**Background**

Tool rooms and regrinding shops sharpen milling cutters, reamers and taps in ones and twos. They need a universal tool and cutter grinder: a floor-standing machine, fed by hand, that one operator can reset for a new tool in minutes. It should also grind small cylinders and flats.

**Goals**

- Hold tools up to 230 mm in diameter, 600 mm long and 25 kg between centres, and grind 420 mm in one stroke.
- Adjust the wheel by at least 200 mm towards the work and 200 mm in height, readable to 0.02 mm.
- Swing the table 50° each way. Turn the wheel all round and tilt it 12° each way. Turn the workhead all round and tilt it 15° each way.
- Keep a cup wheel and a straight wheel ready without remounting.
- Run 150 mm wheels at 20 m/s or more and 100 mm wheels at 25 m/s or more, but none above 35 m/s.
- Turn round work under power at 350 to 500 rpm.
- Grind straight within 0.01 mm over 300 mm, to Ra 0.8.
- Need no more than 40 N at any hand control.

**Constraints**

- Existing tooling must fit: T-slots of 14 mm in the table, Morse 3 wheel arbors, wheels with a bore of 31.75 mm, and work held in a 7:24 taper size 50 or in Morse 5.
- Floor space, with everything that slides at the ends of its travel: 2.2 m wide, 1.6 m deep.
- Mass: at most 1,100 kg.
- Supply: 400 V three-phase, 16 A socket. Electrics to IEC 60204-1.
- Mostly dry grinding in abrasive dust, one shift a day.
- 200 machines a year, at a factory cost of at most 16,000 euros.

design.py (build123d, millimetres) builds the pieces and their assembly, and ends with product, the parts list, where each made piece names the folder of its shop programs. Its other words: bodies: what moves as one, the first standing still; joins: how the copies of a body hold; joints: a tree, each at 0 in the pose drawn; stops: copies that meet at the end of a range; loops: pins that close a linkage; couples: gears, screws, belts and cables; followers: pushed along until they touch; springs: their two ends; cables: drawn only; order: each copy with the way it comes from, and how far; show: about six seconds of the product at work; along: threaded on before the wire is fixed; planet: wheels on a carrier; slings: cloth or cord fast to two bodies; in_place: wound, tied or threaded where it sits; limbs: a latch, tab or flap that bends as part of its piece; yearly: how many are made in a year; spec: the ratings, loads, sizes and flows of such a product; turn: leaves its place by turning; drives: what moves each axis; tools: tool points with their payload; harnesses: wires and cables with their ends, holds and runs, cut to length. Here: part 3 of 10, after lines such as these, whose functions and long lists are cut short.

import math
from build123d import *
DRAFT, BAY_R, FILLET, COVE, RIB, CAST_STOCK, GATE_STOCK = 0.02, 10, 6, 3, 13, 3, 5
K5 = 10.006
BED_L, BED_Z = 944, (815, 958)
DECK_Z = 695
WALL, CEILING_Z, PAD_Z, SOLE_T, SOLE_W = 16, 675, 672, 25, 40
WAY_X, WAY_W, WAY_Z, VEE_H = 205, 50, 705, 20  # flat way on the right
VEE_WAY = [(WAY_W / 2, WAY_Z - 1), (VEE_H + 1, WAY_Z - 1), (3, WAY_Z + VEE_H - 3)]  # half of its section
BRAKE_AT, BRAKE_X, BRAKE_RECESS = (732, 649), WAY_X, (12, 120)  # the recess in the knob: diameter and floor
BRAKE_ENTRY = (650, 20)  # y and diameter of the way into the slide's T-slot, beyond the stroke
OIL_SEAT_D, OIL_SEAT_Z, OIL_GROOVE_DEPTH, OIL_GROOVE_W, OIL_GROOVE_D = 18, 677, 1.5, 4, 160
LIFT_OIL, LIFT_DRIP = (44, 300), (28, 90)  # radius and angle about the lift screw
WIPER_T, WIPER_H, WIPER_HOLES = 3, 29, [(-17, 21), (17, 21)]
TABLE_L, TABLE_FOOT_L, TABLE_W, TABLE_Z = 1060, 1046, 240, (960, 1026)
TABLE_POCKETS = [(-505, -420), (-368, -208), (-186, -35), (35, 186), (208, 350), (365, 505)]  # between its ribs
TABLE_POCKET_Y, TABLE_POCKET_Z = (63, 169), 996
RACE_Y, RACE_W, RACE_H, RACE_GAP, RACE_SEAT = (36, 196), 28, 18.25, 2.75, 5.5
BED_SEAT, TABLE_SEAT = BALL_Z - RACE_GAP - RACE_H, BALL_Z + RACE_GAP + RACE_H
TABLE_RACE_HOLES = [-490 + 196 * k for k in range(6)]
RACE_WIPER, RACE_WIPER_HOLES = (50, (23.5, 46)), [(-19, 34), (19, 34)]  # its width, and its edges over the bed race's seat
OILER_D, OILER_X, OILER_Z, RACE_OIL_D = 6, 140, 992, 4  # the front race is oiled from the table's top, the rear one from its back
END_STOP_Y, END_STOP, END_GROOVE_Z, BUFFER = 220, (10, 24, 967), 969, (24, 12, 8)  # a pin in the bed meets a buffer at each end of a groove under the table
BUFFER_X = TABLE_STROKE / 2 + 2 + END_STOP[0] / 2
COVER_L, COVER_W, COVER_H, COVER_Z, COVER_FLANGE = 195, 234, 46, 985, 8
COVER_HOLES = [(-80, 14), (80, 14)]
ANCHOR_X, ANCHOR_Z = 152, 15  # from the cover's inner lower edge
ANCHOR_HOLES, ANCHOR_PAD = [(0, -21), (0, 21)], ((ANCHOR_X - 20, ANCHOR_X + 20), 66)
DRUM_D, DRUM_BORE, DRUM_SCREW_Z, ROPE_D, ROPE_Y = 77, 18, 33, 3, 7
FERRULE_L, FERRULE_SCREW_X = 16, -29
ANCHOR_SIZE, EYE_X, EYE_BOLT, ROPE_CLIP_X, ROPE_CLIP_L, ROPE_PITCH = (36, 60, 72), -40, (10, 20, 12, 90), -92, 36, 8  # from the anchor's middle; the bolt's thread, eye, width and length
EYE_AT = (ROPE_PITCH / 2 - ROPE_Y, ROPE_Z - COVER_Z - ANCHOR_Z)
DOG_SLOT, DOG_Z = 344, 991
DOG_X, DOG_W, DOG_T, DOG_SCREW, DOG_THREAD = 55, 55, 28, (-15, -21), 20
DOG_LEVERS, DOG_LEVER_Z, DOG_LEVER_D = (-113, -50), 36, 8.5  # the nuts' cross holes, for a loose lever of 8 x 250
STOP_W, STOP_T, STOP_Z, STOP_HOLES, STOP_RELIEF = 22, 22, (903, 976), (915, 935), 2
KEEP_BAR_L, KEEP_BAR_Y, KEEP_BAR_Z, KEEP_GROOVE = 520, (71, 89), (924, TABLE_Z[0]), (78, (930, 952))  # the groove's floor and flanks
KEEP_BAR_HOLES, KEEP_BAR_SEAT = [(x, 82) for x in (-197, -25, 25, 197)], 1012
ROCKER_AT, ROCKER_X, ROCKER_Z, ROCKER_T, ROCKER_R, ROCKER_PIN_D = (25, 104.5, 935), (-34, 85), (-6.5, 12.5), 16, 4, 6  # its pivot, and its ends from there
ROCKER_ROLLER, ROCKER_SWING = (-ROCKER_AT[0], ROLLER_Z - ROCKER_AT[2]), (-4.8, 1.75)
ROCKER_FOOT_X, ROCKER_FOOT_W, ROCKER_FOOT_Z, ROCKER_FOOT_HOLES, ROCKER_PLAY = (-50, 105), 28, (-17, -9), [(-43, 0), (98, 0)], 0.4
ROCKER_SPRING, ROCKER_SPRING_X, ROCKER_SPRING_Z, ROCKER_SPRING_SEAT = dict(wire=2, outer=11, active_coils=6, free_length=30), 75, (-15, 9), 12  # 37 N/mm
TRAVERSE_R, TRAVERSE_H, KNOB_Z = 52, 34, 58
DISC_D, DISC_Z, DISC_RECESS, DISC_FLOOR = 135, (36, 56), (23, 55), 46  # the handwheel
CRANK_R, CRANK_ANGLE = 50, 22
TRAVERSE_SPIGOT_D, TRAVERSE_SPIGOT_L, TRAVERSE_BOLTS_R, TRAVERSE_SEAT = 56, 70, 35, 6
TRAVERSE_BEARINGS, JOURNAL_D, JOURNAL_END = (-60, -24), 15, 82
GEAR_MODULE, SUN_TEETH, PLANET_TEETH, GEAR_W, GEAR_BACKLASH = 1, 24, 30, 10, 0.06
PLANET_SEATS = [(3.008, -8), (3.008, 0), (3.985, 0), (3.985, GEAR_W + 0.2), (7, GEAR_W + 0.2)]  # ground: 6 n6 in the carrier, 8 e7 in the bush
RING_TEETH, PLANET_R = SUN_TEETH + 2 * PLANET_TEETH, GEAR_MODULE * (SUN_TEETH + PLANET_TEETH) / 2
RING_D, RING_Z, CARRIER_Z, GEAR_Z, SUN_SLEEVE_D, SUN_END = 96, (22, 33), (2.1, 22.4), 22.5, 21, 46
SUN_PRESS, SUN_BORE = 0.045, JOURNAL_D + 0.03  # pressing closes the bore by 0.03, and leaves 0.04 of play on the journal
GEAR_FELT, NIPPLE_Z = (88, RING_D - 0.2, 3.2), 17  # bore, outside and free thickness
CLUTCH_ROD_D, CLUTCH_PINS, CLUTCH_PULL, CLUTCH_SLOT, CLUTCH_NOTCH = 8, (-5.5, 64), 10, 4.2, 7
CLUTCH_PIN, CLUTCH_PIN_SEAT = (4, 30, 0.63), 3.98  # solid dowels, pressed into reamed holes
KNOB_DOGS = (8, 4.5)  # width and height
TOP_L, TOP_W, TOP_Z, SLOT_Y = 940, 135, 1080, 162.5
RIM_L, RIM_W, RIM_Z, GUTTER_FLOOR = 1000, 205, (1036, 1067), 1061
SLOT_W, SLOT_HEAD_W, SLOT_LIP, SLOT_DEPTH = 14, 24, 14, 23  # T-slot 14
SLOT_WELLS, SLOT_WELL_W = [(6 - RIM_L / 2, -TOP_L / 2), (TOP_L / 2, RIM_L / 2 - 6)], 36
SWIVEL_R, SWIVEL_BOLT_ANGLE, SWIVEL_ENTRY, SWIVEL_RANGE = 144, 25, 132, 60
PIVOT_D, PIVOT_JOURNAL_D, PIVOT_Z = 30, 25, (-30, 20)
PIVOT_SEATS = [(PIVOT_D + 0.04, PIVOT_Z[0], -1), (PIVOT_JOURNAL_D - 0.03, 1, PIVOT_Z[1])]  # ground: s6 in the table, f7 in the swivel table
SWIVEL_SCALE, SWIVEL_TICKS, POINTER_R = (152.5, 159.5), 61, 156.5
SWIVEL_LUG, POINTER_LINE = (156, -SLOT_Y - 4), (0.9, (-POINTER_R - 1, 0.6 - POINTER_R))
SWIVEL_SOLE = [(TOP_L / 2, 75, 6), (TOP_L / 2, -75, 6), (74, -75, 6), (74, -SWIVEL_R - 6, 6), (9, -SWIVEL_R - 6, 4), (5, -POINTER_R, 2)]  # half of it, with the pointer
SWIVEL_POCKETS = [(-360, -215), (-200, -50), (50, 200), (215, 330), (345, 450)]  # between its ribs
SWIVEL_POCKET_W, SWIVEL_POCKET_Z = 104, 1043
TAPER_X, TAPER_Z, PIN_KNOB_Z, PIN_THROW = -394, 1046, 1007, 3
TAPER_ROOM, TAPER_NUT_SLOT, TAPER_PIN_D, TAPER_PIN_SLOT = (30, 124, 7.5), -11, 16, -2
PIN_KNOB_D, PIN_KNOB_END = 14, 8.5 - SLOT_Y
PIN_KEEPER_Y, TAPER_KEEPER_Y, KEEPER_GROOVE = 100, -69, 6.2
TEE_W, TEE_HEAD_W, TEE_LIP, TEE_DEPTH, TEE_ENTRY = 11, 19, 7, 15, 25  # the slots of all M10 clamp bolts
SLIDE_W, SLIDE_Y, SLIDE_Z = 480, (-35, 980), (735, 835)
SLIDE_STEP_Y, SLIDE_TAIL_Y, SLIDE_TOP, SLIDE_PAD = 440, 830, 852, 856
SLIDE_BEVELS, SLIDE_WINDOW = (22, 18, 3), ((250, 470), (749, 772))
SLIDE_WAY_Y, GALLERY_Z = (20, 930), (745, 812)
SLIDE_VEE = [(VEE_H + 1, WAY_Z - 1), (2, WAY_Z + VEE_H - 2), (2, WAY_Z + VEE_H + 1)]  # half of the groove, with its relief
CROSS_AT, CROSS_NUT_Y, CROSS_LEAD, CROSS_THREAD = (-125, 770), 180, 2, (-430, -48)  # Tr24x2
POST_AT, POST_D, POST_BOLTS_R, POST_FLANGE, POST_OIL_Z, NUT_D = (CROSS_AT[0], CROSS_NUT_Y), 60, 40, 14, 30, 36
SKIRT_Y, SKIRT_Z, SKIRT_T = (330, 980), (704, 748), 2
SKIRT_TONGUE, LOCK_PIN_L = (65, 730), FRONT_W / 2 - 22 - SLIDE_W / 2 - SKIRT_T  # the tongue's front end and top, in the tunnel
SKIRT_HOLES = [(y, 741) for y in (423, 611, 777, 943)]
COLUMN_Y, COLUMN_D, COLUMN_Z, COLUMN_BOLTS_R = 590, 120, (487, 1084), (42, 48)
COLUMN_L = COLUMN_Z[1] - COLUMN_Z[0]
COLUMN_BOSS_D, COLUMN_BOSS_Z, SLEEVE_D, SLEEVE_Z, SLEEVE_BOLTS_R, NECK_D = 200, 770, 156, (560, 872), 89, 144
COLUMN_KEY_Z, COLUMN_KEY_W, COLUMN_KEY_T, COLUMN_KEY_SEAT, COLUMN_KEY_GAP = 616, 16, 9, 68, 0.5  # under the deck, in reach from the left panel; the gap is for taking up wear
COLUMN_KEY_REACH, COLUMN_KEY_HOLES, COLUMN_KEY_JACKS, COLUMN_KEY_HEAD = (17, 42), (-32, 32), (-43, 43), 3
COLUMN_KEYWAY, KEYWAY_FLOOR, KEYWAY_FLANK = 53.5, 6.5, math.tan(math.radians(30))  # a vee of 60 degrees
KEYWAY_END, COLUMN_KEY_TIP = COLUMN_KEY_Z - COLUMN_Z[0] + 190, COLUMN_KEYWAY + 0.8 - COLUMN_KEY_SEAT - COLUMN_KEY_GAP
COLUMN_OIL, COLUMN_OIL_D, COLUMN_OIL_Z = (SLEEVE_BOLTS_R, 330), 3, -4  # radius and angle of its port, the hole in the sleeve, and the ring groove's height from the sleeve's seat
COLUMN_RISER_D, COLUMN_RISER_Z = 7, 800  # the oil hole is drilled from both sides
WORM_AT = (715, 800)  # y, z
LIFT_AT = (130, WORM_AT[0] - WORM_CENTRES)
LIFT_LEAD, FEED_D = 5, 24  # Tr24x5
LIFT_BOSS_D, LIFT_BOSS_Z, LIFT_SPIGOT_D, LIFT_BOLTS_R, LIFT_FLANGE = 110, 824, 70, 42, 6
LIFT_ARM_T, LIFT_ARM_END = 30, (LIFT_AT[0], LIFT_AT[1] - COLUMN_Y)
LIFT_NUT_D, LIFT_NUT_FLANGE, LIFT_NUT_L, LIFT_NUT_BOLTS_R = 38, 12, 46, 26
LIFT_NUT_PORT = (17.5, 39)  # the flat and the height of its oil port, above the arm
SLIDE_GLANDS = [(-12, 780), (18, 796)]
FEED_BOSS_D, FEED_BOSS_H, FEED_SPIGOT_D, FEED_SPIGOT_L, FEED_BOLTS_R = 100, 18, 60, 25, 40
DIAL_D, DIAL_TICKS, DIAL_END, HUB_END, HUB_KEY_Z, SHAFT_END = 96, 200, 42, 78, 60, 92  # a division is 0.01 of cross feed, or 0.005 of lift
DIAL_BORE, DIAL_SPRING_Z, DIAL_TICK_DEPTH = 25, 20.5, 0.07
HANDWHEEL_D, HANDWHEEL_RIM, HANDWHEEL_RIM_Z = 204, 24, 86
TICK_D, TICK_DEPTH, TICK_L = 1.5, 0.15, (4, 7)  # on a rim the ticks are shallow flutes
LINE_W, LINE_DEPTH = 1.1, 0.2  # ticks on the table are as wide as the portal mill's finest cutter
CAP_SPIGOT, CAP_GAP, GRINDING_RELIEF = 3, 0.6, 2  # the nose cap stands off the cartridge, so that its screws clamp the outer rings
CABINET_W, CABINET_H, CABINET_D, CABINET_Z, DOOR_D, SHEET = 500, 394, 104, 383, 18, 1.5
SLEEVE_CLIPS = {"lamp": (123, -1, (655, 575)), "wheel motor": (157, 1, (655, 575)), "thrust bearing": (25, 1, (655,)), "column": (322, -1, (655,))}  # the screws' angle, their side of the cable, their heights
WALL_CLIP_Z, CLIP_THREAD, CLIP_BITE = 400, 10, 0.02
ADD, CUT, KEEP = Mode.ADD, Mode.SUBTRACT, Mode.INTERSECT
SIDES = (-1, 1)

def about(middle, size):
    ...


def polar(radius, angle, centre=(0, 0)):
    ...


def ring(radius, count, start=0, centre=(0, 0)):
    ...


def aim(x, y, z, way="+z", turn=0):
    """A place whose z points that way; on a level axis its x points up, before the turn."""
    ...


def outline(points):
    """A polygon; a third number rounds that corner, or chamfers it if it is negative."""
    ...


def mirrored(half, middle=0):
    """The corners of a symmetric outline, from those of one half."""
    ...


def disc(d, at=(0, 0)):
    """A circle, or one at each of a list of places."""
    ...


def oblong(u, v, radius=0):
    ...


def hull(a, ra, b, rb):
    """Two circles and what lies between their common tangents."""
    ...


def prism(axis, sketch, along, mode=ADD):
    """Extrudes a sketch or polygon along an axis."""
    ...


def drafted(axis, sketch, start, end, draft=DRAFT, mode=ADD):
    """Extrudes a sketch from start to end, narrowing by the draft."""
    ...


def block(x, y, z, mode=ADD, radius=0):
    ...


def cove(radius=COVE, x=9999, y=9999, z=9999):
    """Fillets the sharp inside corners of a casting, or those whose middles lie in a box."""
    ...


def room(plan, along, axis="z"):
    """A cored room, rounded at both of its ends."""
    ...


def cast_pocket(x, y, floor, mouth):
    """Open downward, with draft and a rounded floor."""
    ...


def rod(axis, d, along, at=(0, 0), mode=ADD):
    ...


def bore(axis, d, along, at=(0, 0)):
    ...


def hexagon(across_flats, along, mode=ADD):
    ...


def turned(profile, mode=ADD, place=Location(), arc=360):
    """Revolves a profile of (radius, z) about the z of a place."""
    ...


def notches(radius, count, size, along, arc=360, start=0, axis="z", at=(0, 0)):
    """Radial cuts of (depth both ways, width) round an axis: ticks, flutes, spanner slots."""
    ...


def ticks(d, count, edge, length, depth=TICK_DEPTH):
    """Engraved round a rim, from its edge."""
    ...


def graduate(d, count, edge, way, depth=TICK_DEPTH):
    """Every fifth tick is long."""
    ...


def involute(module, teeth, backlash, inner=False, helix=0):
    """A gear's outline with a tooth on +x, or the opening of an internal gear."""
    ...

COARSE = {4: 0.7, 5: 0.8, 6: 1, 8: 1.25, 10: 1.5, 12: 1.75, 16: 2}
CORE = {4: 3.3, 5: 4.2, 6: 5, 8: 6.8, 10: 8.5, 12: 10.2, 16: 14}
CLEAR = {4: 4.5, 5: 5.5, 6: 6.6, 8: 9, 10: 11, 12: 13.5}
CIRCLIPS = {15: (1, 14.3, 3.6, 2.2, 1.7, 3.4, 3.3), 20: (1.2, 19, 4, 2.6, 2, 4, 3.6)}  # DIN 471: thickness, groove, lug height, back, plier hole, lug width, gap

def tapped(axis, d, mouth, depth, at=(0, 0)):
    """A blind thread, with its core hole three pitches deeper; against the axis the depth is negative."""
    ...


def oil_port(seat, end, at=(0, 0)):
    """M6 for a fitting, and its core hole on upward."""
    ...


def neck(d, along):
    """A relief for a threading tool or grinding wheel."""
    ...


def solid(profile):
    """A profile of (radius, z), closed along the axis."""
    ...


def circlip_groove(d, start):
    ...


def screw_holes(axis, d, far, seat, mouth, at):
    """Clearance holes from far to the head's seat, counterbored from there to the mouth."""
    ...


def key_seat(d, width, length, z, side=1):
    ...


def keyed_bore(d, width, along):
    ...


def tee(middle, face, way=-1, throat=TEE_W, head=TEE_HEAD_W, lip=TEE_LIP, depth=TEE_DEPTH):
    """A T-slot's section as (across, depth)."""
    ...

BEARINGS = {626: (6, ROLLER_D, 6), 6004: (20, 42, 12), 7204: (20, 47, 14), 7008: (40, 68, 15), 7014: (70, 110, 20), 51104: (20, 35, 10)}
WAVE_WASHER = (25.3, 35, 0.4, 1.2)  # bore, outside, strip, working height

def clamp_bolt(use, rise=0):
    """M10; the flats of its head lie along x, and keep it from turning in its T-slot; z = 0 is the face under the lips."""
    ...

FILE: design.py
def make_table():
    bottom, top = TABLE_Z
    with BuildPart() as table:
        block(TABLE_L, (0, TABLE_W), (COVER_Z, top))
        block(TABLE_FOOT_L, (0, TABLE_W), (bottom, COVER_Z))
        for x in TABLE_POCKETS:
            cast_pocket(x, TABLE_POCKET_Y, TABLE_POCKET_Z, bottom)
        for y in RACE_Y:
            block(TABLE_L, about(y, RACE_W), (bottom, TABLE_SEAT), CUT)
        tapped("z", 5, TABLE_SEAT, 13, [(x, y) for x in TABLE_RACE_HOLES for y in RACE_Y])
        screw_holes("z", 6, bottom, KEEP_BAR_SEAT, top, KEEP_BAR_HOLES)
        reach = BUFFER_X + BUFFER[0] - BUFFER[1] / 2
        prism("z", hull((-reach, END_STOP_Y), BUFFER[1] / 2, (reach, END_STOP_Y), BUFFER[1] / 2), (bottom, END_GROOVE_Z), CUT)
        for y, end in zip(RACE_Y, (top, OILER_Z)):
            bore("z", OILER_D, (TABLE_SEAT, end), (OILER_X, y))
        bore("y", OILER_D, (RACE_Y[1] - 4, TABLE_W), (OILER_X, OILER_Z))
        prism("x", [(y, z) for z, y in tee(DOG_Z, 0, 1)], 2 * DOG_SLOT, CUT)
        bore("y", TEE_ENTRY, (0, TEE_DEPTH), [(s * DOG_SLOT, DOG_Z) for s in SIDES])
        turned(tee(SWIVEL_R, top), CUT, Pos(0, SLOT_Y))  # the bolts enter where it runs out at the back
        notches(sum(SWIVEL_SCALE) / 2, SWIVEL_TICKS, (SWIVEL_SCALE[1] - SWIVEL_SCALE[0], LINE_W), (top - LINE_DEPTH, top), 2 * SWIVEL_RANGE, -90 - SWIVEL_RANGE, at=(0, SLOT_Y))
        bore("z", PIVOT_D, (top + PIVOT_Z[0], top), (0, SLOT_Y))
        tapped("z", 12, top, -18, [(s * 280, TABLE_W / 2) for s in SIDES])  # for eye bolts
        bore("z", TAPER_PIN_D, (PIN_KNOB_Z - 16, top), (TAPER_X, SLOT_Y))  # taper pin and its eccentric
        bore("y", PIN_KNOB_D, (0, SLOT_Y), (TAPER_X, PIN_KNOB_Z))
        bore("z", 6, (PIN_KNOB_Z, top), (TAPER_X, PIN_KEEPER_Y))
        for s in SIDES:
            tapped("x", 6, s * TABLE_L / 2, -s * 15, [(TABLE_W / 2 + y, COVER_Z + z) for y, z in COVER_HOLES])
            tapped("x", 4, s * TABLE_FOOT_L / 2, -s * 8, [(y + u, BED_SEAT + v) for y in RACE_Y for u, v in RACE_WIPER_HOLES])
    return table.part


def cover_dome(inset, start, radius):
    half, end, eaves = COVER_W / 2 - inset, COVER_L - inset, 30 - inset
    with BuildPart(mode=Mode.PRIVATE) as shape:
        prism("x", [(-half, 0), (half, 0), (half - DRAFT * eaves, eaves, radius), (0, COVER_H - inset, 700), (DRAFT * eaves - half, eaves, radius)], (0, COVER_L))
        prism("y", [(start, 0), (end, 0), (end - 50 * DRAFT, 50), (start and start + 50 * DRAFT, 50)], COVER_W, KEEP)
        ends = shape.faces().sort_by(Axis.X)
        fillet([edge for face in ([ends[0], ends[-1]] if start else ends[-1:]) for edge in face.edges() if edge.center().Z > 1], 3)
    return shape.part


def end_cover_casting():
    """Runs along +x from the table's end; z = 0 is its lower edge."""
    skin, hollow = cover_dome(0, 0, 6), cover_dome(6, COVER_FLANGE + 2, 4)
    with BuildPart() as cover:
        add(skin)
        add(hollow, mode=CUT)
        drafted("z", oblong(*ANCHOR_PAD, 4), ANCHOR_Z, 36, -2 * DRAFT)
        cove()
    return cover.part


def make_end_cover():
    casting = end_cover_casting()
    with BuildPart() as cover:
        add(casting)
        tapped("z", 6, ANCHOR_Z, 15, [(ANCHOR_X + u, v) for u, v in ANCHOR_HOLES])
        bore("x", CLEAR[6], (0, COVER_FLANGE), COVER_HOLES)
        for y, z in COVER_HOLES:  # seats of the screws' heads
            block((COVER_FLANGE, COVER_FLANGE + 12), about(y, 22), (0, z + 7), CUT, 4.5)
    return cover.part


def make_keep_bar():  # the roller runs on the lower flank of its groove
    floor, flanks = KEEP_GROOVE
    with BuildPart() as bar:
        block(KEEP_BAR_L, KEEP_BAR_Y, KEEP_BAR_Z)
        block(KEEP_BAR_L, (floor, KEEP_BAR_Y[1]), flanks, CUT)
        bore("z", 6, (flanks[1], KEEP_BAR_Z[1]), KEEP_BAR_HOLES)
    return bar.part


def make_rocker_foot():
    """Two cheeks on a sole, which stops the rocker both ways; the origin is on the pivot"""
    sole, top = ROCKER_FOOT_Z
    with BuildPart() as foot:
        block(ROCKER_FOOT_X, ROCKER_FOOT_W, ROCKER_FOOT_Z, radius=3)
        block(20, ROCKER_FOOT_W, (top, 6.5))
        block(20, ROCKER_T + ROCKER_PLAY, (top, 6.5), CUT)
        bore("y", ROCKER_PIN_D, ROCKER_FOOT_W)
        bore("z", CLEAR[6], (sole, top), ROCKER_FOOT_HOLES)
        bore("z", ROCKER_SPRING_SEAT, (ROCKER_SPRING_Z[0], top), (ROCKER_SPRING_X, 0))
    return foot.part


def make_rocker():  # the spring lifts its tail, and its nose carries the roller
    with BuildPart() as rocker:
        prism("y", oblong(ROCKER_X, ROCKER_Z, ROCKER_R), ROCKER_T)
        bore("y", ROCKER_PIN_D + 0.1, ROCKER_T)
        bore("y", 6, ROCKER_T, ROCKER_ROLLER)
        bore("z", ROCKER_SPRING_SEAT, (ROCKER_Z[0], ROCKER_SPRING_Z[1]), (ROCKER_SPRING_X, 0))
    return rocker.part


def coil_spring(sizes, ends):
    r = sizes["outer"] / 2
    with BuildPart() as spring:
        turned(oblong((r - sizes["wire"], r), (0, ends[1] - ends[0])))
    return spring.part


def make_rocker_spring():
    return coil_spring(ROCKER_SPRING, ROCKER_SPRING_Z)


def make_rope_anchor():
    """Hangs from z = 0."""
    length, width, height = ANCHOR_SIZE
    with BuildPart() as anchor:
        block(length, width, (-height, 0))
        screw_holes("z", 6, 0, -48, -height, ANCHOR_HOLES)
        bore("x", EYE_BOLT[0] + 0.2, length, EYE_AT)
    return anchor.part


def make_rope_tensioner():
    """Eye bolt DIN 444; the origin is in its eye."""
    d, eye, width, length = EYE_BOLT
    with BuildPart() as bolt:
        Sphere(eye / 2, rotation=(90, 0, 0))
        block(eye, width, eye, KEEP)
        turned(solid([(d / 2, 0), (d / 2, length, -1)]))
        bore("y", d, width)
    return bolt.part


def make_rope_clip():
    """Two studs draw a plate into a trough, and grip both legs of the rope's loop, which run along x."""
    studs = [(s * ROPE_CLIP_L / 4, 0) for s in SIDES]
    with BuildPart() as clip:
        prism("x", mirrored([(8.5, -4.5), (8.5, 3.5, 3.5)]), ROPE_CLIP_L)
        block(ROPE_CLIP_L, 14, (-4.5, -3), CUT)
        bore("x", ROPE_D, ROPE_CLIP_L, [(s * ROPE_PITCH / 2, 0) for s in SIDES])
        rod("z", 4, (-14, 0), studs)
        for at in studs:
            prism("z", ring(4, 6, 0, at), (-6.2, -3))
            turned(solid([(4, 3), (4, 5, 1.4)]), place=Pos(*at))
    return clip.part


def make_rope_ferrule():  # swaged on both inner ends of the rope
    with BuildPart() as ferrule:
        turned([(0, -FERRULE_L), (4, -FERRULE_L, 1), (4, -0.5, 1), (ROPE_D, -0.5), (ROPE_D, -2), (0, -2)])
    return ferrule.part


def make_traverse_housing():
    """z points out of the bed's front."""
    spigot, end, (rear, front), width = TRAVERSE_SPIGOT_D / 2 - 0.02, -TRAVERSE_SPIGOT_L, TRAVERSE_BEARINGS, BEARINGS[6004][2]
    with BuildPart() as housing:
        turned([(21, end, -1), (spigot, end, -1), (spigot, 0), (TRAVERSE_R, 0, -0.5), (TRAVERSE_R, TRAVERSE_H, 3), (RING_D / 2, TRAVERSE_H, -0.5), (RING_D / 2, RING_Z[0]), (42, RING_Z[0]), (42, 12, 1),
                (22, 12, -1), (22, front + width + 2), (21, front + width), (21, front), (18, front), (18, rear + width), (21, rear + width)])
        screw_holes("z", 6, 0, TRAVERSE_SEAT, 12, ring(TRAVERSE_BOLTS_R, 3, 180))
        bore("x", 6, (-TRAVERSE_R, -40), (0, NIPPLE_Z))  # for the grease nipple, underneath
    return housing.part


def make_gear_felt():  # shuts the gap between ring gear and handwheel
    hole, outside, t = GEAR_FELT
    with BuildPart() as felt:
        turned(oblong((hole / 2, outside / 2), (0, t)))
    return felt.part

def make_traverse_shaft():  # hollow for the clutch rod, whose pins slide in its slots
    journal, collar = JOURNAL_D / 2 - 0.02, TRAVERSE_BEARINGS[1] + BEARINGS[6004][2]
    with BuildPart() as shaft:
        turned([(0, -144), (DRUM_BORE / 2 - 0.01, -144, -1), (DRUM_BORE / 2 - 0.01, -78), (9.5, -78), (K5, -76), (K5, collar), (13, collar, -0.5), (13, CARRIER_Z[0] - 0.1, -0.5),
                (journal, CARRIER_Z[0] - 0.1), (journal, JOURNAL_END, -1), (0, JOURNAL_END)])
        neck(JOURNAL_D - 0.6, (CARRIER_Z[0] - 0.1, CARRIER_Z[0] - 0.1 + GRINDING_RELIEF))
        circlip_groove(20, TRAVERSE_BEARINGS[0] - CIRCLIPS[20][0] - 0.1)
        circlip_groove(JOURNAL_D, SUN_END + 0.05)
        for k in range(3):  # detents: direct, free and slow
            turned(oblong((journal - 0.6, journal + 1), about(CLUTCH_PINS[1] + k * CLUTCH_PULL / 2, 2)), CUT)
        bore("z", CLUTCH_ROD_D + 0.1, (CLUTCH_PINS[0] - 5.5, JOURNAL_END))
        for z in CLUTCH_PINS:
            prism("x", hull((0, z), CLUTCH_SLOT / 2, (0, z + CLUTCH_PULL), CLUTCH_SLOT / 2), 30, CUT)
        key_seat(DRUM_BORE, 6, 25, -TABLE_W / 2)
    return shaft.part


def make_clutch_rod():
    with BuildPart() as clutch:
        rod("z", CLUTCH_ROD_D, (CLUTCH_PINS[0] - 5, CLUTCH_PINS[1] + 5))
        chamfer(clutch.edges().filter_by(GeomType.CIRCLE), 0.5)
        bore("x", CLUTCH_PIN_SEAT, 10, [(0, z) for z in CLUTCH_PINS])
    return clutch.part


def make_planet_carrier():  # the clutch rod's inner pin takes it by the notches in its hub
    (back, face), r = CARRIER_Z, JOURNAL_D / 2
    with BuildPart() as carrier:
        turned([(r, back, -0.5), (16, back, -0.5), (16, 14, 1), (34, 14, -0.5), (34, face, -0.5), (r, face, -0.5)])
        notches(12, 4, (12, CLUTCH_SLOT), (back, CLUTCH_NOTCH))
        bore("z", 6, (14, face), ring(PLANET_R, 3))
    return carrier.part


def make_planet_pin():  # z = 0 is the carrier's face
    tip, *seats, (head, under) = PLANET_SEATS
    with BuildPart() as pin:
        turned(solid([(*tip, -0.5), *seats, (head, under), (head, under + 2, -0.5)]))
    return pin.part


def make_planet_gear():
    with BuildPart() as gear:
        prism("z", involute(GEAR_MODULE, PLANET_TEETH, GEAR_BACKLASH), (0, GEAR_W))
        bore("z", 11.98, (0, GEAR_W))
    return gear.part


def make_sun_gear():  # pressed into the handwheel
    sleeve = (SUN_SLEEVE_D + SUN_PRESS) / 2
    with BuildPart() as gear:
        prism("z", involute(GEAR_MODULE, SUN_TEETH, GEAR_BACKLASH), (GEAR_Z, TRAVERSE_H))
        turned([(0, TRAVERSE_H), (sleeve, TRAVERSE_H), (sleeve, SUN_END, -0.5), (0, SUN_END)])
        bore("z", SUN_BORE, (GEAR_Z, SUN_END))
    return gear.part


def make_ring_gear():  # pressed into the housing
    r, (back, face) = RING_D / 2 + 0.04, RING_Z
    with BuildPart() as gear:
        turned([(0, back), (r, back, -1), (r, face, -0.5), (0, face)])
        prism("z", Rot(0, 0, 180 / RING_TEETH) * involute(GEAR_MODULE, RING_TEETH, -GEAR_BACKLASH, inner=True), RING_Z, CUT)
    return gear.part


def make_rope_drum():  # z = 0 is the middle of its barrel
    r = DRUM_D / 2
    with BuildPart() as drum:
        turned([(0, -24), (44, -24, -0.5), (44, -20), (r, -20), (r, 20), (44, 20), (44, 24, -0.5), (17.5, 24, 2), (17.5, 42, -1), (0, 42)])
        keyed_bore(DRUM_BORE, 6, (-24, 42))
        bore("y", 6, (0, 18), (0, DRUM_SCREW_Z))
        turned([(0, 0), (4.1, 0), (4.1, FERRULE_L), (0, FERRULE_L + 2.46)], CUT, aim(-r, 0, 0, "+x"))  # takes the rope's ferrule
        bore("z", 6, (-24, 0), (FERRULE_SCREW_X, 0))
    return drum.part


def traverse_dish(top):
    """The hollow of the handwheel's face, which runs all round the hub and is narrower at the crank's boss."""
    hub, rim = DISC_RECESS
    with BuildSketch(mode=Mode.PRIVATE) as plan:
        Circle(rim)
        Circle(hub, mode=CUT)
        add(hull((CRANK_R, 0), 9, (DISC_D, 0), 9), mode=CUT)
        fillet(plan.vertices().group_by(Axis.X)[-1], 3.4)
    with BuildPart(mode=Mode.PRIVATE) as dish:
        drafted("z", Rot(0, 0, CRANK_ANGLE - 90) * plan.sketch, DISC_FLOOR, top, -4 * DRAFT)
        fillet(dish.faces().sort_by(Axis.Z)[0].edges(), COVE)
    return dish.part


def traverse_wheel_casting():
    (back, front), hub = DISC_Z, DISC_RECESS[0] + 5
    with BuildPart() as wheel:
        turned(solid([(13, TRAVERSE_H), (13, back), (DISC_D / 2, back, 4), (DISC_D / 2, front, 4), (hub, front), (hub, KNOB_Z)]))
        add(traverse_dish(KNOB_Z), mode=CUT)
    return wheel.part


def make_traverse_wheel():
    casting = traverse_wheel_casting()
    with BuildPart() as wheel:
        add(casting)
        turned([(0, TRAVERSE_H), (SUN_SLEEVE_D / 2 + 0.5, TRAVERSE_H), (SUN_SLEEVE_D / 2, TRAVERSE_H + 0.5), (SUN_SLEEVE_D / 2, SUN_END), (11.5, SUN_END), (11.5, KNOB_Z), (0, KNOB_Z)], CUT)
        for size in ((38, KNOB_DOGS[0] + 0.2), (KNOB_DOGS[0] + 0.2, 38)):  # the knob's dogs drop into either slot
            block(*size, (KNOB_Z - KNOB_DOGS[1] - 0.5, KNOB_Z), CUT, 2.5)
        bore("z", 8, DISC_Z, polar(CRANK_R, CRANK_ANGLE - 90))
    return wheel.part


def make_traverse_handle():
    with BuildPart() as handle:
        turned([(0, -14), (4, -14, -1), (4, -2), (3.1, -2), (3.1, 0), (7, 0), (7, 8), (5, 22, 30), (10.5, 58, 60), (6, 82, 4), (0, 82)])
    return handle.part


def make_traverse_knob():
    """Knurled; pushed in, its two dogs take the handwheel's hub."""
    width, depth = KNOB_DOGS
    with BuildPart() as knob:
        turned([(JOURNAL_D / 2, -depth, -0.5), (17, -depth, -0.5), (17, 12), (21, 16), (21, 36, 6), (0, 36), (0, 26), (JOURNAL_D / 2, 26)])
        for s in SIDES:
            block((s * width / 2, s * 18), 36, (-depth, 0), CUT)
        bore("x", CLUTCH_PIN_SEAT, 36, (0, CLUTCH_PINS[1] - KNOB_Z))
        bore("y", 4, (0, 18), (0, CLUTCH_PINS[1] - KNOB_Z))  # for the ball plunger
    return knob.part


def make_centre_stop():
    with BuildPart() as stop:
        block(STOP_W, (-STOP_T, 0), (0, STOP_Z[1] - STOP_Z[0]))
        block(STOP_W, (-STOP_RELIEF, 0), (BED_Z[1] - STOP_Z[0] - STOP_RELIEF, 80), CUT)  # clears the table
        screw_holes("y", 8, 0, -13, -STOP_T, [(0, z - STOP_Z[0]) for z in STOP_HOLES])
    return stop.part


def make_dog():
    """The origin is on its bolt, at the table's front."""
    with BuildPart() as dog:
        block(DOG_W, (-DOG_T, 0), (-32, 10))
        block(DOG_W, (0, 5), TEE_W - 0.2)
        bore("y", 10.5, (-DOG_T, 0))
        block(14, (0, 5), TEE_W, CUT)
        bore("x", 8, DOG_W, DOG_SCREW)
        for s in SIDES:
            bore("x", 8.5, (s * DOG_THREAD / 2, s * DOG_W / 2), DOG_SCREW)
        bore("z", 5, (-32, DOG_SCREW[1]), (0, DOG_SCREW[0]))  # a nylon-tipped screw from below drags on the stop screw
    return dog.part


def make_dog_bolt():
    return clamp_bolt("dog")


def make_dog_screw():
    """From its tip on z = 0 to its knurled head."""
    with BuildPart() as screw:
        turned([(0, 0), (4, 0, -1), (4, 82), (7, 82, -0.5), (7, 90), (11, 92), (11, 106, 2), (0, 106)])
    return screw.part


def make_dog_nut():
    with BuildPart() as nut:
        turned([(0, 0), (10, 0, -0.5), (10, 4), (7.5, 8), (7.5, 26), (9, 29), (9, 44, 5), (0, 44)])
        tapped("z", 10, 0, 22)
        bore("x", DOG_LEVER_D, 20, (0, DOG_LEVER_Z))
    return nut.part


def swivel_table_casting():
    """The origin is on the pivot, in the table's surface."""
    sole, low, rim = (z - TOP_Z for z in (TABLE_Z[1], *RIM_Z))
    lug, nose = SWIVEL_LUG[0] / 2, SWIVEL_LUG[1]
    with BuildPart() as table:
        drafted("z", outline(mirrored([(lug, nose, 4), (lug, -RIM_W / 2, COVE), (RIM_L / 2, -RIM_W / 2, 8), (RIM_L / 2, RIM_W / 2, 8)])), low, rim)
        drafted("z", oblong(RIM_L - 16, RIM_W - 16, 5), rim, GUTTER_FLOOR - TOP_Z, 5 * DRAFT, CUT)
        fillet(table.edges().filter_by(Plane.XY).group_by(Axis.Z)[1], 2)
        block(TOP_L, TOP_W, (low, 0))
        drafted("z", outline(mirrored(SWIVEL_SOLE)), low, sole)
        cove(z=about(low, 1))
        for x in SWIVEL_POCKETS:
            cast_pocket(x, SWIVEL_POCKET_W, SWIVEL_POCKET_Z - TOP_Z, sole)
    return table.part


def make_swivel_table():  # it is lifted by two eye bolts in T-nuts in its slot
    sole, rim, screw = (z - TOP_Z for z in (TABLE_Z[1], RIM_Z[1], TAPER_Z))
    casting = swivel_table_casting()
    with BuildPart() as table:
        add(casting)
        prism("x", tee(0, 0, -1, SLOT_W, SLOT_HEAD_W, SLOT_LIP, SLOT_DEPTH), TOP_L, CUT)
        for x in SLOT_WELLS:  # through them, bolts and T-nuts enter the slot from either end
            block(x, SLOT_WELL_W, (-SLOT_DEPTH, 0), CUT, 4)
        block(*POINTER_LINE, (sole, RIM_Z[0] - TOP_Z), CUT)
        bore("z", PIVOT_JOURNAL_D, (sole, sole + PIVOT_Z[1] + 2))
        bore("z", CLEAR[10], (sole, rim), [polar(SWIVEL_R, -90 + s * SWIVEL_BOLT_ANGLE) for s in SIDES])
        block(about(TAPER_X, TAPER_ROOM[0]), TAPER_ROOM[1], (sole, screw + TAPER_ROOM[2]), CUT, 4)  # room of the taper nut
        bore("y", 12, (-RIM_W / 2, 0), (TAPER_X, screw))
        bore("y", 8, (0, 76), (TAPER_X, screw))
        bore("z", 6, (sole, screw), (TAPER_X, TAPER_KEEPER_Y))
    return table.part


def make_pivot_pin():
    (seat, foot, shoulder), (journal, start, top) = PIVOT_SEATS
    with BuildPart() as pin:
        turned(solid([(seat / 2 - 0.5, foot), (seat / 2, foot + 2), (seat / 2, shoulder, -0.5), (journal / 2, shoulder), (journal / 2, top - 2), (journal / 2 - 1, top)]))
        neck(PIVOT_JOURNAL_D - 0.6, (shoulder, start))
    return pin.part


def make_swivel_bolt():
    return clamp_bolt("swivel")


def knurled_head(start):
    turned([(0, start), (8, start), (14, start + 4), (14, start + 14, 2), (0, start + 14)])


def make_taper_screw():
    """M10 x 1; z points out of the swivel table's rim."""
    with BuildPart() as screw:
        turned([(0, -176), (3.97, -176, -0.5), (3.97, -163), (5, -162), (5, -41), (5.97, -40), (5.97, 0), (8, 0, -0.5), (8, 6), (0, 6)])
        turned(oblong((4, 7), about(-TAPER_KEEPER_Y - RIM_W / 2, KEEPER_GROOVE)), CUT)
        knurled_head(6)
    return screw.part


def make_taper_nut():
    with BuildPart() as nut:
        block(TAPER_ROOM[0] - 0.2, 24, (-19, TAPER_ROOM[2] - 0.5))
        bore("y", 10, 24)
        block(TAPER_ROOM[0], 10, (-19, TAPER_NUT_SLOT), CUT)
    return nut.part


def make_taper_pin():
    """Raised into the taper nut for fine setting, and lowered, as here, for free swivelling"""
    r = TAPER_PIN_D / 2 - 0.03
    with BuildPart() as pin:
        turned([(0, -12), (r, -12, -0.5), (r, 14, -0.5), (4.97, 14), (4.97, 21.5, -1), (0, 21.5)])
        block(TAPER_PIN_D, (-r, TAPER_PIN_SLOT), 6.1, CUT)
    return pin.part


def make_pin_knob():
    """z points out of the table's front; its eccentric lifts the taper pin."""
    r = PIN_KNOB_D / 2 - 0.03
    with BuildPart() as knob:
        turned([(0, PIN_KNOB_END), (r, PIN_KNOB_END), (r, 0), (11, 0, -0.5), (11, 8), (8, 11), (8, 24), (0, 24)])
        turned(oblong((5, 8), about(-PIN_KEEPER_Y, KEEPER_GROOVE)), CUT)
        rod("z", 6, (PIN_KNOB_END - 6, PIN_KNOB_END), (-PIN_THROW, 0))
        knurled_head(24)
    return knob.part


# ---------------------------------------------------------------- cross slide and column

def slide_section(height, bevel, inset=0):
    w, h = SLIDE_W / 2 - inset, height - inset
    return mirrored([(w, SLIDE_Z[0]), (w, h - bevel), (w - bevel, h)])


def slide_bosses():
    """The plan of the bosses of column and lift, run together."""
    with BuildSketch(mode=Mode.PRIVATE) as plan:
        add([disc(COLUMN_BOSS_D, (0, COLUMN_Y)), disc(LIFT_BOSS_D, LIFT_AT)])
        fillet(plan.vertices().filter_by_position(Axis.X, 0, COLUMN_BOSS_D / 2 - 0.1), BAY_R)
    return plan.sketch


def cross_slide_casting():
    """Hollow from below, with webs over the ways and two cross ribs."""
    half, (front, back), (bottom, top), (web, flank) = SLIDE_W / 2, SLIDE_Y, SLIDE_Z, about(WAY_X, WAY_W)
    lean, nose, tail, (before, behind) = DRAFT * (SLIDE_TOP - top), front + FEED_SPIGOT_L, back - RIB, about(WORM_AT[0], FEED_BOSS_D - 4)
    middle, raised = (SLIDE_STEP_Y + RIB, SLIDE_WAY_Y[1] - RIB), (SLIDE_STEP_Y + RIB, SLIDE_TAIL_Y - RIB)
    with BuildSketch(mode=Mode.PRIVATE) as attic:
        add(oblong(2 * web, raised, BAY_R))
        add(slide_bosses(), mode=CUT)
        fillet(attic.vertices().sort_by_distance((web, LIFT_AT[1], 0))[:2], BAY_R)
    with BuildPart() as slide:
        prism("y", slide_section(SLIDE_TOP, SLIDE_BEVELS[1]), SLIDE_Y)
        prism("x", [(front, bottom), (back, bottom), (back, top), (SLIDE_TAIL_Y + lean, top, COVE), (SLIDE_TAIL_Y, SLIDE_TOP), (SLIDE_STEP_Y, SLIDE_TOP), (SLIDE_STEP_Y - lean, top, COVE), (front, top)], SLIDE_W, KEEP)
        drafted("z", slide_bosses(), SLIDE_PAD, SLIDE_TOP - 1, -5 * DRAFT)
        cove(z=about(SLIDE_TOP, 1))
        for s in SIDES:
            for bevel, y in ((SLIDE_BEVELS[0], (front, SLIDE_STEP_Y - lean)), (SLIDE_BEVELS[2], (SLIDE_TAIL_Y + lean, back))):
                prism("y", [(s * half, top - bevel), (s * half, top + COVE), (s * (half - bevel - COVE), top + COVE)], y, CUT)
            prism("y", [(s * web, WAY_Z), (s * flank, WAY_Z), (s * flank, bottom, COVE), (s * (half - 5), bottom), (s * web, bottom + 5)], SLIDE_WAY_Y)
            rod("x", FEED_BOSS_D, (s * (half - SLIDE_BEVELS[1]), s * half), WORM_AT)

        # cored: bays between the ribs, and a gallery over each way
        for x, y, roof in ((web, (nose, tail), bottom + 15), (web, (nose, SLIDE_STEP_Y), top - RIB), (web, middle, COLUMN_BOSS_Z),
                           (half - RIB, (nose, SLIDE_WAY_Y[0]), GALLERY_Z[1]), (half - RIB, (SLIDE_WAY_Y[1], tail), top - RIB)):
            room(oblong(2 * x, y, BAY_R), (DECK_Z, roof))
        room(oblong(2 * web, middle, BAY_R) - disc(COLUMN_BOSS_D - 4, (0, COLUMN_Y)), (DECK_Z, top - RIB))
        room(attic.sketch, (DECK_Z, SLIDE_TOP - RIB))
        for s in SIDES:
            for wall, y, roof in ((RIB, (nose, before), GALLERY_Z[1]), (FEED_SPIGOT_L, raised, SLIDE_TOP - RIB), (RIB, (behind, tail), top - RIB)):
                room(oblong((s * (web + RIB), s * (half - wall)), y, BAY_R), (GALLERY_Z[0], roof))
            for y in (130, 330, 550, 860):  # core openings
                prism("x", oblong(about(y, 70), (762, 802), 15), (s * web, s * (web + RIB)), CUT)
            bore("x", FEED_SPIGOT_D + 4, (s * (web - FILLET), s * (web + RIB)), WORM_AT)
    return slide.part


def column_oil_way():
    """From the port to the sleeve's bore, shut by the sleeve's flange."""
    port, outlet = (polar(radius, COLUMN_OIL[1], (0, COLUMN_Y)) for radius in (COLUMN_OIL[0], SLEEVE_D / 2 - 3))
    return hull(port, OIL_GROOVE_W / 2, outlet, OIL_GROOVE_W / 2)


def make_cross_slide():
    half, front = SLIDE_W / 2, SLIDE_Y[0]
    casting = cross_slide_casting()
    with BuildPart() as slide:
        add(casting)
        prism("y", mirrored(SLIDE_VEE, -WAY_X), SLIDE_WAY_Y, CUT)
        prism("y", tee(BRAKE_X, WAY_Z, 1), (BRAKE_ENTRY[0], SLIDE_WAY_Y[1]), CUT)  # for the brake pin's head
        bore("z", BRAKE_ENTRY[1], (WAY_Z, WAY_Z + TEE_DEPTH), (BRAKE_X, BRAKE_ENTRY[0]))
        bore("x", FEED_SPIGOT_D, SLIDE_W, WORM_AT)
        for s, end in zip(SIDES, SLIDE_WAY_Y):
            tapped("x", 6, s * half, -s * 13, ring(FEED_BOLTS_R, 3, 90, WORM_AT))
            tapped("x", 5, s * half, -s * 10, SKIRT_HOLES)
            prism("x", oblong(*SLIDE_WINDOW, 3), (s * (half - RIB - 2), s * half), CUT)
            tapped("y", 4, end, -s * 8, [(way * WAY_X + x, WAY_Z + z) for way in SIDES for x, z in WIPER_HOLES])
        bore("y", FEED_SPIGOT_D, (front, front + FEED_SPIGOT_L), CROSS_AT)
        tapped("y", 6, front, 13, ring(FEED_BOLTS_R, 3, 90, CROSS_AT))
        bore("z", SLEEVE_D, (COLUMN_BOSS_Z, SLIDE_PAD), (0, COLUMN_Y))
        tapped("z", 8, SLIDE_PAD, -20, ring(SLEEVE_BOLTS_R, 6, 0, (0, COLUMN_Y)))
        bore("z", LIFT_SPIGOT_D, (LIFT_BOSS_Z - 2, SLIDE_PAD), LIFT_AT)
        tapped("z", 5, SLIDE_PAD, -13, ring(LIFT_BOLTS_R, 3, 30, LIFT_AT))
        bore("z", 16, (SLIDE_TOP - RIB, SLIDE_TOP), SLIDE_GLANDS)
        bore("z", OIL_SEAT_D - 4, (LIFT_BOSS_Z - 2, LIFT_BOSS_Z), polar(*LIFT_OIL, LIFT_AT))
        oil_port(LIFT_BOSS_Z, SLIDE_PAD, polar(*LIFT_OIL, LIFT_AT))
        port = polar(*COLUMN_OIL, (0, COLUMN_Y))  # oil to the column
        bore("z", OIL_SEAT_D - 4, (COLUMN_BOSS_Z, COLUMN_BOSS_Z + 2), port)
        oil_port(COLUMN_BOSS_Z + 2, SLIDE_PAD, port)
        turned([(0, COLUMN_RISER_Z - 0.3 * COLUMN_RISER_D), (COLUMN_RISER_D / 2, COLUMN_RISER_Z), (COLUMN_RISER_D / 2, SLIDE_PAD), (0, SLIDE_PAD)], CUT, Pos(*port))
        prism("z", column_oil_way(), (SLIDE_PAD + COLUMN_OIL_Z - OIL_GROOVE_W / 2, SLIDE_PAD), CUT)
        tapped("z", 12, SLIDE_PAD, -22, (0, COLUMN_Y + SLEEVE_BOLTS_R))  # for an eye bolt; a sling through the side windows takes the front
    return slide.part


def wiper(thickness, gap, vee):
    """Stands on the way, less a gap."""
    with BuildPart() as blade:
        block(WAY_W - 2, (gap, WIPER_H), (0, thickness))
        if vee:
            prism("z", mirrored([(x + gap / 2, z - WAY_Z + gap) for x, z in VEE_WAY[:0:-1]] + [(VEE_WAY[1][0] + gap / 2, -5)]), (0, thickness), CUT)
        bore("z", CLEAR[4], (0, thickness), WIPER_HOLES)
    return blade.part


def make_flat_wiper():
    return wiper(WIPER_T, 0, False)


def make_vee_wiper():
    return wiper(WIPER_T, 0, True)


def make_flat_wiper_plate():
    return wiper(SHEET, 1.5, False)


def make_vee_wiper_plate():
    return wiper(SHEET, 1.5, True)


def make_way_skirt():
    """Its tongue runs on through the tunnel, free to bend sideways; the slide lock grips the right one."""
    (front, back), (low, high), (tip, top) = SKIRT_Y, SKIRT_Z, SKIRT_TONGUE
    with BuildPart() as skirt:
        prism("z", [(*at, 2) for at in ((tip, low), (back, low), (back, high), (front, high), (front, top), (tip, top))], (0, SKIRT_T))
        bore("z", CLEAR[5], (0, SKIRT_T), SKIRT_HOLES)
    return skirt.part


def make_nut_post():  # stands up through the deck from z = 0
    axis, r = CROSS_AT[1] - PAD_Z, POST_D / 2 - 0.02
    with BuildPart() as post:
        turned([(12, -POST_FLANGE, -1), (50, -POST_FLANGE, -1), (50, 0, -0.5), (r, 0), (r, axis + 27, -2), (0, axis + 27), (0, POST_OIL_Z), (12, POST_OIL_Z)])
        bore("y", NUT_D, POST_D, (0, axis))
        bore("z", 8, (axis, axis + 27))
        bore("z", CLEAR[8], (-POST_FLANGE, 0), ring(POST_BOLTS_R, 4, 45))
        oil_port(POST_OIL_Z, axis)
    return post.part


def make_cross_nut():
    r = NUT_D / 2 + 0.03
    with BuildPart() as nut:
        turned([(FEED_D / 2, -22), (r - 0.5, -22), (r, -20), (r, 22, -0.5), (FEED_D / 2, 22)])
        bore("x", 4, (-r, 0))  # oil hole
    return nut.part


def make_feed_housing():
    outside, width = BEARINGS[7204][1:]
    r, spigot = outside / 2, FEED_SPIGOT_D / 2 - 0.02
    with BuildPart() as housing:
        turned([(r, -FEED_SPIGOT_L, -0.5), (spigot, -FEED_SPIGOT_L, -1), (spigot, 0), (FEED_BOSS_D / 2, 0, -0.5), (FEED_BOSS_D / 2, FEED_BOSS_H, 1.5),
                (r, FEED_BOSS_H, -0.5), (r, FEED_BOSS_H - width), (20, FEED_BOSS_H - width), (20, width - FEED_SPIGOT_L), (r, width - FEED_SPIGOT_L)])
        screw_holes("z", 6, 0, 10, FEED_BOSS_H, ring(FEED_BOLTS_R, 3))
        ticks(FEED_BOSS_D, 1, FEED_BOSS_H, -TICK_L[1])  # index mark
    return housing.part


def handwheel_end(start=0, way=1):
    """A shaft's profile from its bearing seat to its tip: dial seat, keyed seat, M12."""
    corners = ((K5, DIAL_END - 1, -1), (7.99, DIAL_END - 1), (7.99, HUB_END - 1, -0.5), (6, HUB_END - 1), (6, SHAFT_END, -1.2), (0, SHAFT_END))
    return [(r, start + way * z, *edge) for r, z, *edge in corners]


def make_cross_screw():  # z points out of the slide's front
    (end, relief), r = CROSS_THREAD, FEED_D / 2
    with BuildPart() as screw:
        turned([(0, end), (r, end, -2.5), (r, relief), (9.25, relief), (9.25, relief + 10), (14, relief + 10, -0.5), (14, -FEED_SPIGOT_L, -0.5), (K5, -FEED_SPIGOT_L), *handwheel_end()])
        key_seat(16, 5, 25, HUB_KEY_Z)
    return screw.part


def make_cross_spacer():  # between the cross screw's bearings, faced to set their preload
    with BuildPart() as spacer:
        turned(oblong((10.1, 14), (0, FEED_SPIGOT_L + FEED_BOSS_H - 2 * BEARINGS[7204][2]), -0.5))
    return spacer.part


def make_dial_sleeve():  # clamped between bearing and handwheel
    r, seat = 10.03, DIAL_BORE / 2 - 0.02
    with BuildPart() as sleeve:
        turned([(r, FEED_BOSS_H, -0.5), (14, FEED_BOSS_H), (14.5, FEED_BOSS_H + 0.5), (17.5, FEED_BOSS_H + 0.5), (17.5, DIAL_SPRING_Z), (seat, DIAL_SPRING_Z), (seat, DIAL_END, -0.5), (r, DIAL_END)])
    return sleeve.part


def make_dial():
    """A wave washer holds it against the handwheel's hub, so that it can be set to zero."""
    back, floor = FEED_BOSS_H + 0.5, DIAL_SPRING_Z + WAVE_WASHER[3]
    with BuildPart() as dial:
        turned([(18, back), (DIAL_D / 2, back), (DIAL_D / 2, DIAL_END, -2), (DIAL_BORE / 2, DIAL_END, -0.5), (DIAL_BORE / 2, floor), (18, floor)])
        graduate(DIAL_D, DIAL_TICKS, back, 1, DIAL_TICK_DEPTH)
    return dial.part


def make_handwheel():
    """Three dished spokes and a rim with finger grips; the handle stands at -x."""
    r = (HANDWHEEL_D - HANDWHEEL_RIM) / 2
    with BuildPart() as wheel:
        turned(oblong((r - 21, r), about(HANDWHEEL_RIM_Z - 2, 9)))
        bore("z", 36, (60, 100), ring(r - 33, 12, 15))
        turned(oblong(about(r, HANDWHEEL_RIM), about(HANDWHEEL_RIM_Z, HANDWHEEL_RIM), 11))
        turned([(0, DIAL_END), (38, DIAL_END), (38, DIAL_END + 8, 3), (25, DIAL_END + 14, 6), (21, HUB_END, 4), (0, HUB_END)])
        for angle in (60, 180, 300):
            ends = [Rot(0, 0, angle) * Plane.YZ.offset(x).location * oblong(width, about(z, t), 5) for x, width, z, t in ((14, 26, 62, 18), (r, 18, HANDWHEEL_RIM_Z, 13))]
            loft(ends)
        rod("z", 20, (HANDWHEEL_RIM_Z, HANDWHEEL_RIM_Z + 14), (-r, 0))
        bore("z", 8, (HANDWHEEL_RIM_Z - 4, HANDWHEEL_RIM_Z + 14), (-r, 0))
        keyed_bore(16, 5, (DIAL_END, HUB_END))
    return wheel.part


def make_handwheel_grip():
    with BuildPart() as grip:
        turned([(5, 0), (9.5, 0), (12, 50, 100), (11.5, 72, 3), (7, 72), (7, 67), (5, 67)])
    return grip.part


def make_grip_pin():
    with BuildPart() as pin:
        turned([(0, -14), (4, -14), (4, 0), (5, 0), (5, 67), (6.9, 67), (6.9, 73, 1), (0, 73)])
        hexagon(5, (69, 73), CUT)
    return pin.part


def clip_holes(seats):
    """M5 under each seat."""
    for seat in seats:
        turned(solid([(2.5, 1), (2.5, -CLIP_THREAD), (CORE[5] / 2, -CLIP_THREAD), (CORE[5] / 2, -CLIP_THREAD - 3 * COARSE[5])]), CUT, seat)


def seat_thread(seat):
    """Mouth, way, diameter and depth."""
    return point(seat), heading(seat, "-z"), 5, CLIP_THREAD


def sleeve_clips():
    """The seats of the clips' screws on the sleeve; x points from the cable to its screw."""
    return {cable: [Rot(0, 0, angle) * aim(SLEEVE_D / 2 - CLIP_BITE, 0, z - SLIDE_PAD, "+x", -90 * s) for z in heights] for cable, (angle, s, heights) in SLEEVE_CLIPS.items()}

def make_column_sleeve():  # z = 0 is its seat on the slide
    (low, high), r, seat = (z - SLIDE_PAD for z in SLEEVE_Z), COLUMN_D / 2, SLEEVE_D / 2 - 0.02
    key = COLUMN_KEY_Z - SLIDE_PAD
    with BuildPart() as sleeve:
        turned([(r, low, -1), (seat, low, -2), (seat, 0), (COLUMN_BOSS_D / 2, 0, -0.5), (COLUMN_BOSS_D / 2, high, -1), (NECK_D / 2, high), (NECK_D / 2, high + 12, -1), (r, high + 12, -1)])
        turned(oblong((NECK_D / 2 - 2, NECK_D / 2 + 1), (high, high + 4)), CUT)  # holds the hem of the bellows' cuff
        screw_holes("z", 8, 0, 7.5, high, ring(SLEEVE_BOLTS_R, 6))
        for reach, floor in zip(COLUMN_KEY_REACH, (r - 10, COLUMN_KEY_SEAT)):
            prism("x", hull((0, key - reach), COLUMN_KEY_W / 2, (0, key + reach), COLUMN_KEY_W / 2), (-SLEEVE_D, -floor), CUT)
        bore("x", 5, (-COLUMN_KEY_SEAT, 5 - r), [(0, key + z) for z in COLUMN_KEY_HOLES])
        bore("z", COLUMN_D + 2 * OIL_GROOVE_DEPTH, about(COLUMN_OIL_Z, OIL_GROOVE_W))  # oil runs round the column here, and down to the key
        turned(oblong((0, COLUMN_OIL_D / 2), (r, seat + 1)), CUT, Rot(0, 0, COLUMN_OIL[1]) * aim(0, 0, COLUMN_OIL_Z, "+x"))
        clip_holes(seat for seats in sleeve_clips().values() for seat in seats)
    return sleeve.part


def make_column_key():
    """Two screws draw its wedge into the column's vee until the play is gone, and two set screws lock it there; z = 0 faces its seat in the sleeve"""
    r, floor = COLUMN_KEY_W / 2 - 0.02, COLUMN_KEYWAY - COLUMN_KEY_SEAT - COLUMN_KEY_GAP
    with BuildPart() as key:
        prism("z", hull((-COLUMN_KEY_REACH[0], 0), r, (COLUMN_KEY_REACH[0], 0), r), (COLUMN_KEY_TIP, 0))
        prism("x", mirrored([(KEYWAY_FLOOR / 2, floor), (KEYWAY_FLOOR / 2 - floor * KEYWAY_FLANK, 0)]), 4 * COLUMN_KEY_REACH[0], KEEP)
        prism("z", hull((-COLUMN_KEY_REACH[1], 0), r, (COLUMN_KEY_REACH[1], 0), r), (0, COLUMN_KEY_T))
        screw_holes("z", 5, 0, COLUMN_KEY_HEAD, COLUMN_KEY_T, [(x, 0) for x in COLUMN_KEY_HOLES])
        bore("z", 5, (0, COLUMN_KEY_T), [(x, 0) for x in COLUMN_KEY_JACKS])
    return key.part


def column_core(stock=0):
    """The column's hollow as (radius, z), from its foot to its head."""
    return [(30 - stock, -stock), (30 - stock, 35 - stock), (45, 50, 10), (45, COLUMN_L - 50, 10), (36 - stock, COLUMN_L - 41 + stock), (36 - stock, COLUMN_L + stock)]


def make_column():
    r = COLUMN_D / 2 - 0.02
    with BuildPart() as column:
        turned([(r, 0, -2), (r, COLUMN_L, -0.5), *reversed(column_core())])
        drafted("x", hull((0, -COLUMN_KEY_W), KEYWAY_FLOOR / 2, (0, KEYWAY_END), KEYWAY_FLOOR / 2), -COLUMN_KEYWAY, -r - 1, -KEYWAY_FLANK, CUT)
        tapped("z", 10, 0, 24, ring(COLUMN_BOLTS_R[0], 4, 45))
        tapped("z", 8, COLUMN_L, -22, ring(COLUMN_BOLTS_R[1], 4, 45))
    return column.part


def lift_arm_blank():
    with BuildPart() as arm:
        prism("z", hull((0, 0), 58, LIFT_ARM_END, 34), (-LIFT_ARM_T, 0))
    return arm.part


def make_lift_arm():  # hangs under the column's foot
    blank = lift_arm_blank()
    with BuildPart() as arm:
        add(blank)
        bore("z", LIFT_NUT_D, (-LIFT_ARM_T, 0), LIFT_ARM_END)
        tapped("z", 6, -LIFT_ARM_T, 16, ring(LIFT_NUT_BOLTS_R, 3, 30, LIFT_ARM_END))
        bore("z", CLEAR[10], (-LIFT_ARM_T, 0), ring(COLUMN_BOLTS_R[0], 4, 45))
    return arm.part


def make_lift_nut():  # the arm rests on its flange
    r = LIFT_NUT_D / 2 - 0.02
    with BuildPart() as nut:
        turned([(FEED_D / 2, -LIFT_NUT_FLANGE), (33, -LIFT_NUT_FLANGE, -0.5), (33, 0, -0.5), (r, 0), (r, LIFT_NUT_L, -1), (FEED_D / 2, LIFT_NUT_L)])
        bore("z", CLEAR[6], (-LIFT_NUT_FLANGE, 0), ring(LIFT_NUT_BOLTS_R, 3, 30))
        block(LIFT_NUT_D, (-LIFT_NUT_D, -LIFT_NUT_PORT[0]), (LIFT_ARM_T + 2, LIFT_NUT_L), CUT)
        bore("y", 6, (-r, 0), (0, LIFT_NUT_PORT[1]))  # oil enters the top of the thread, and runs down through it
    return nut.part
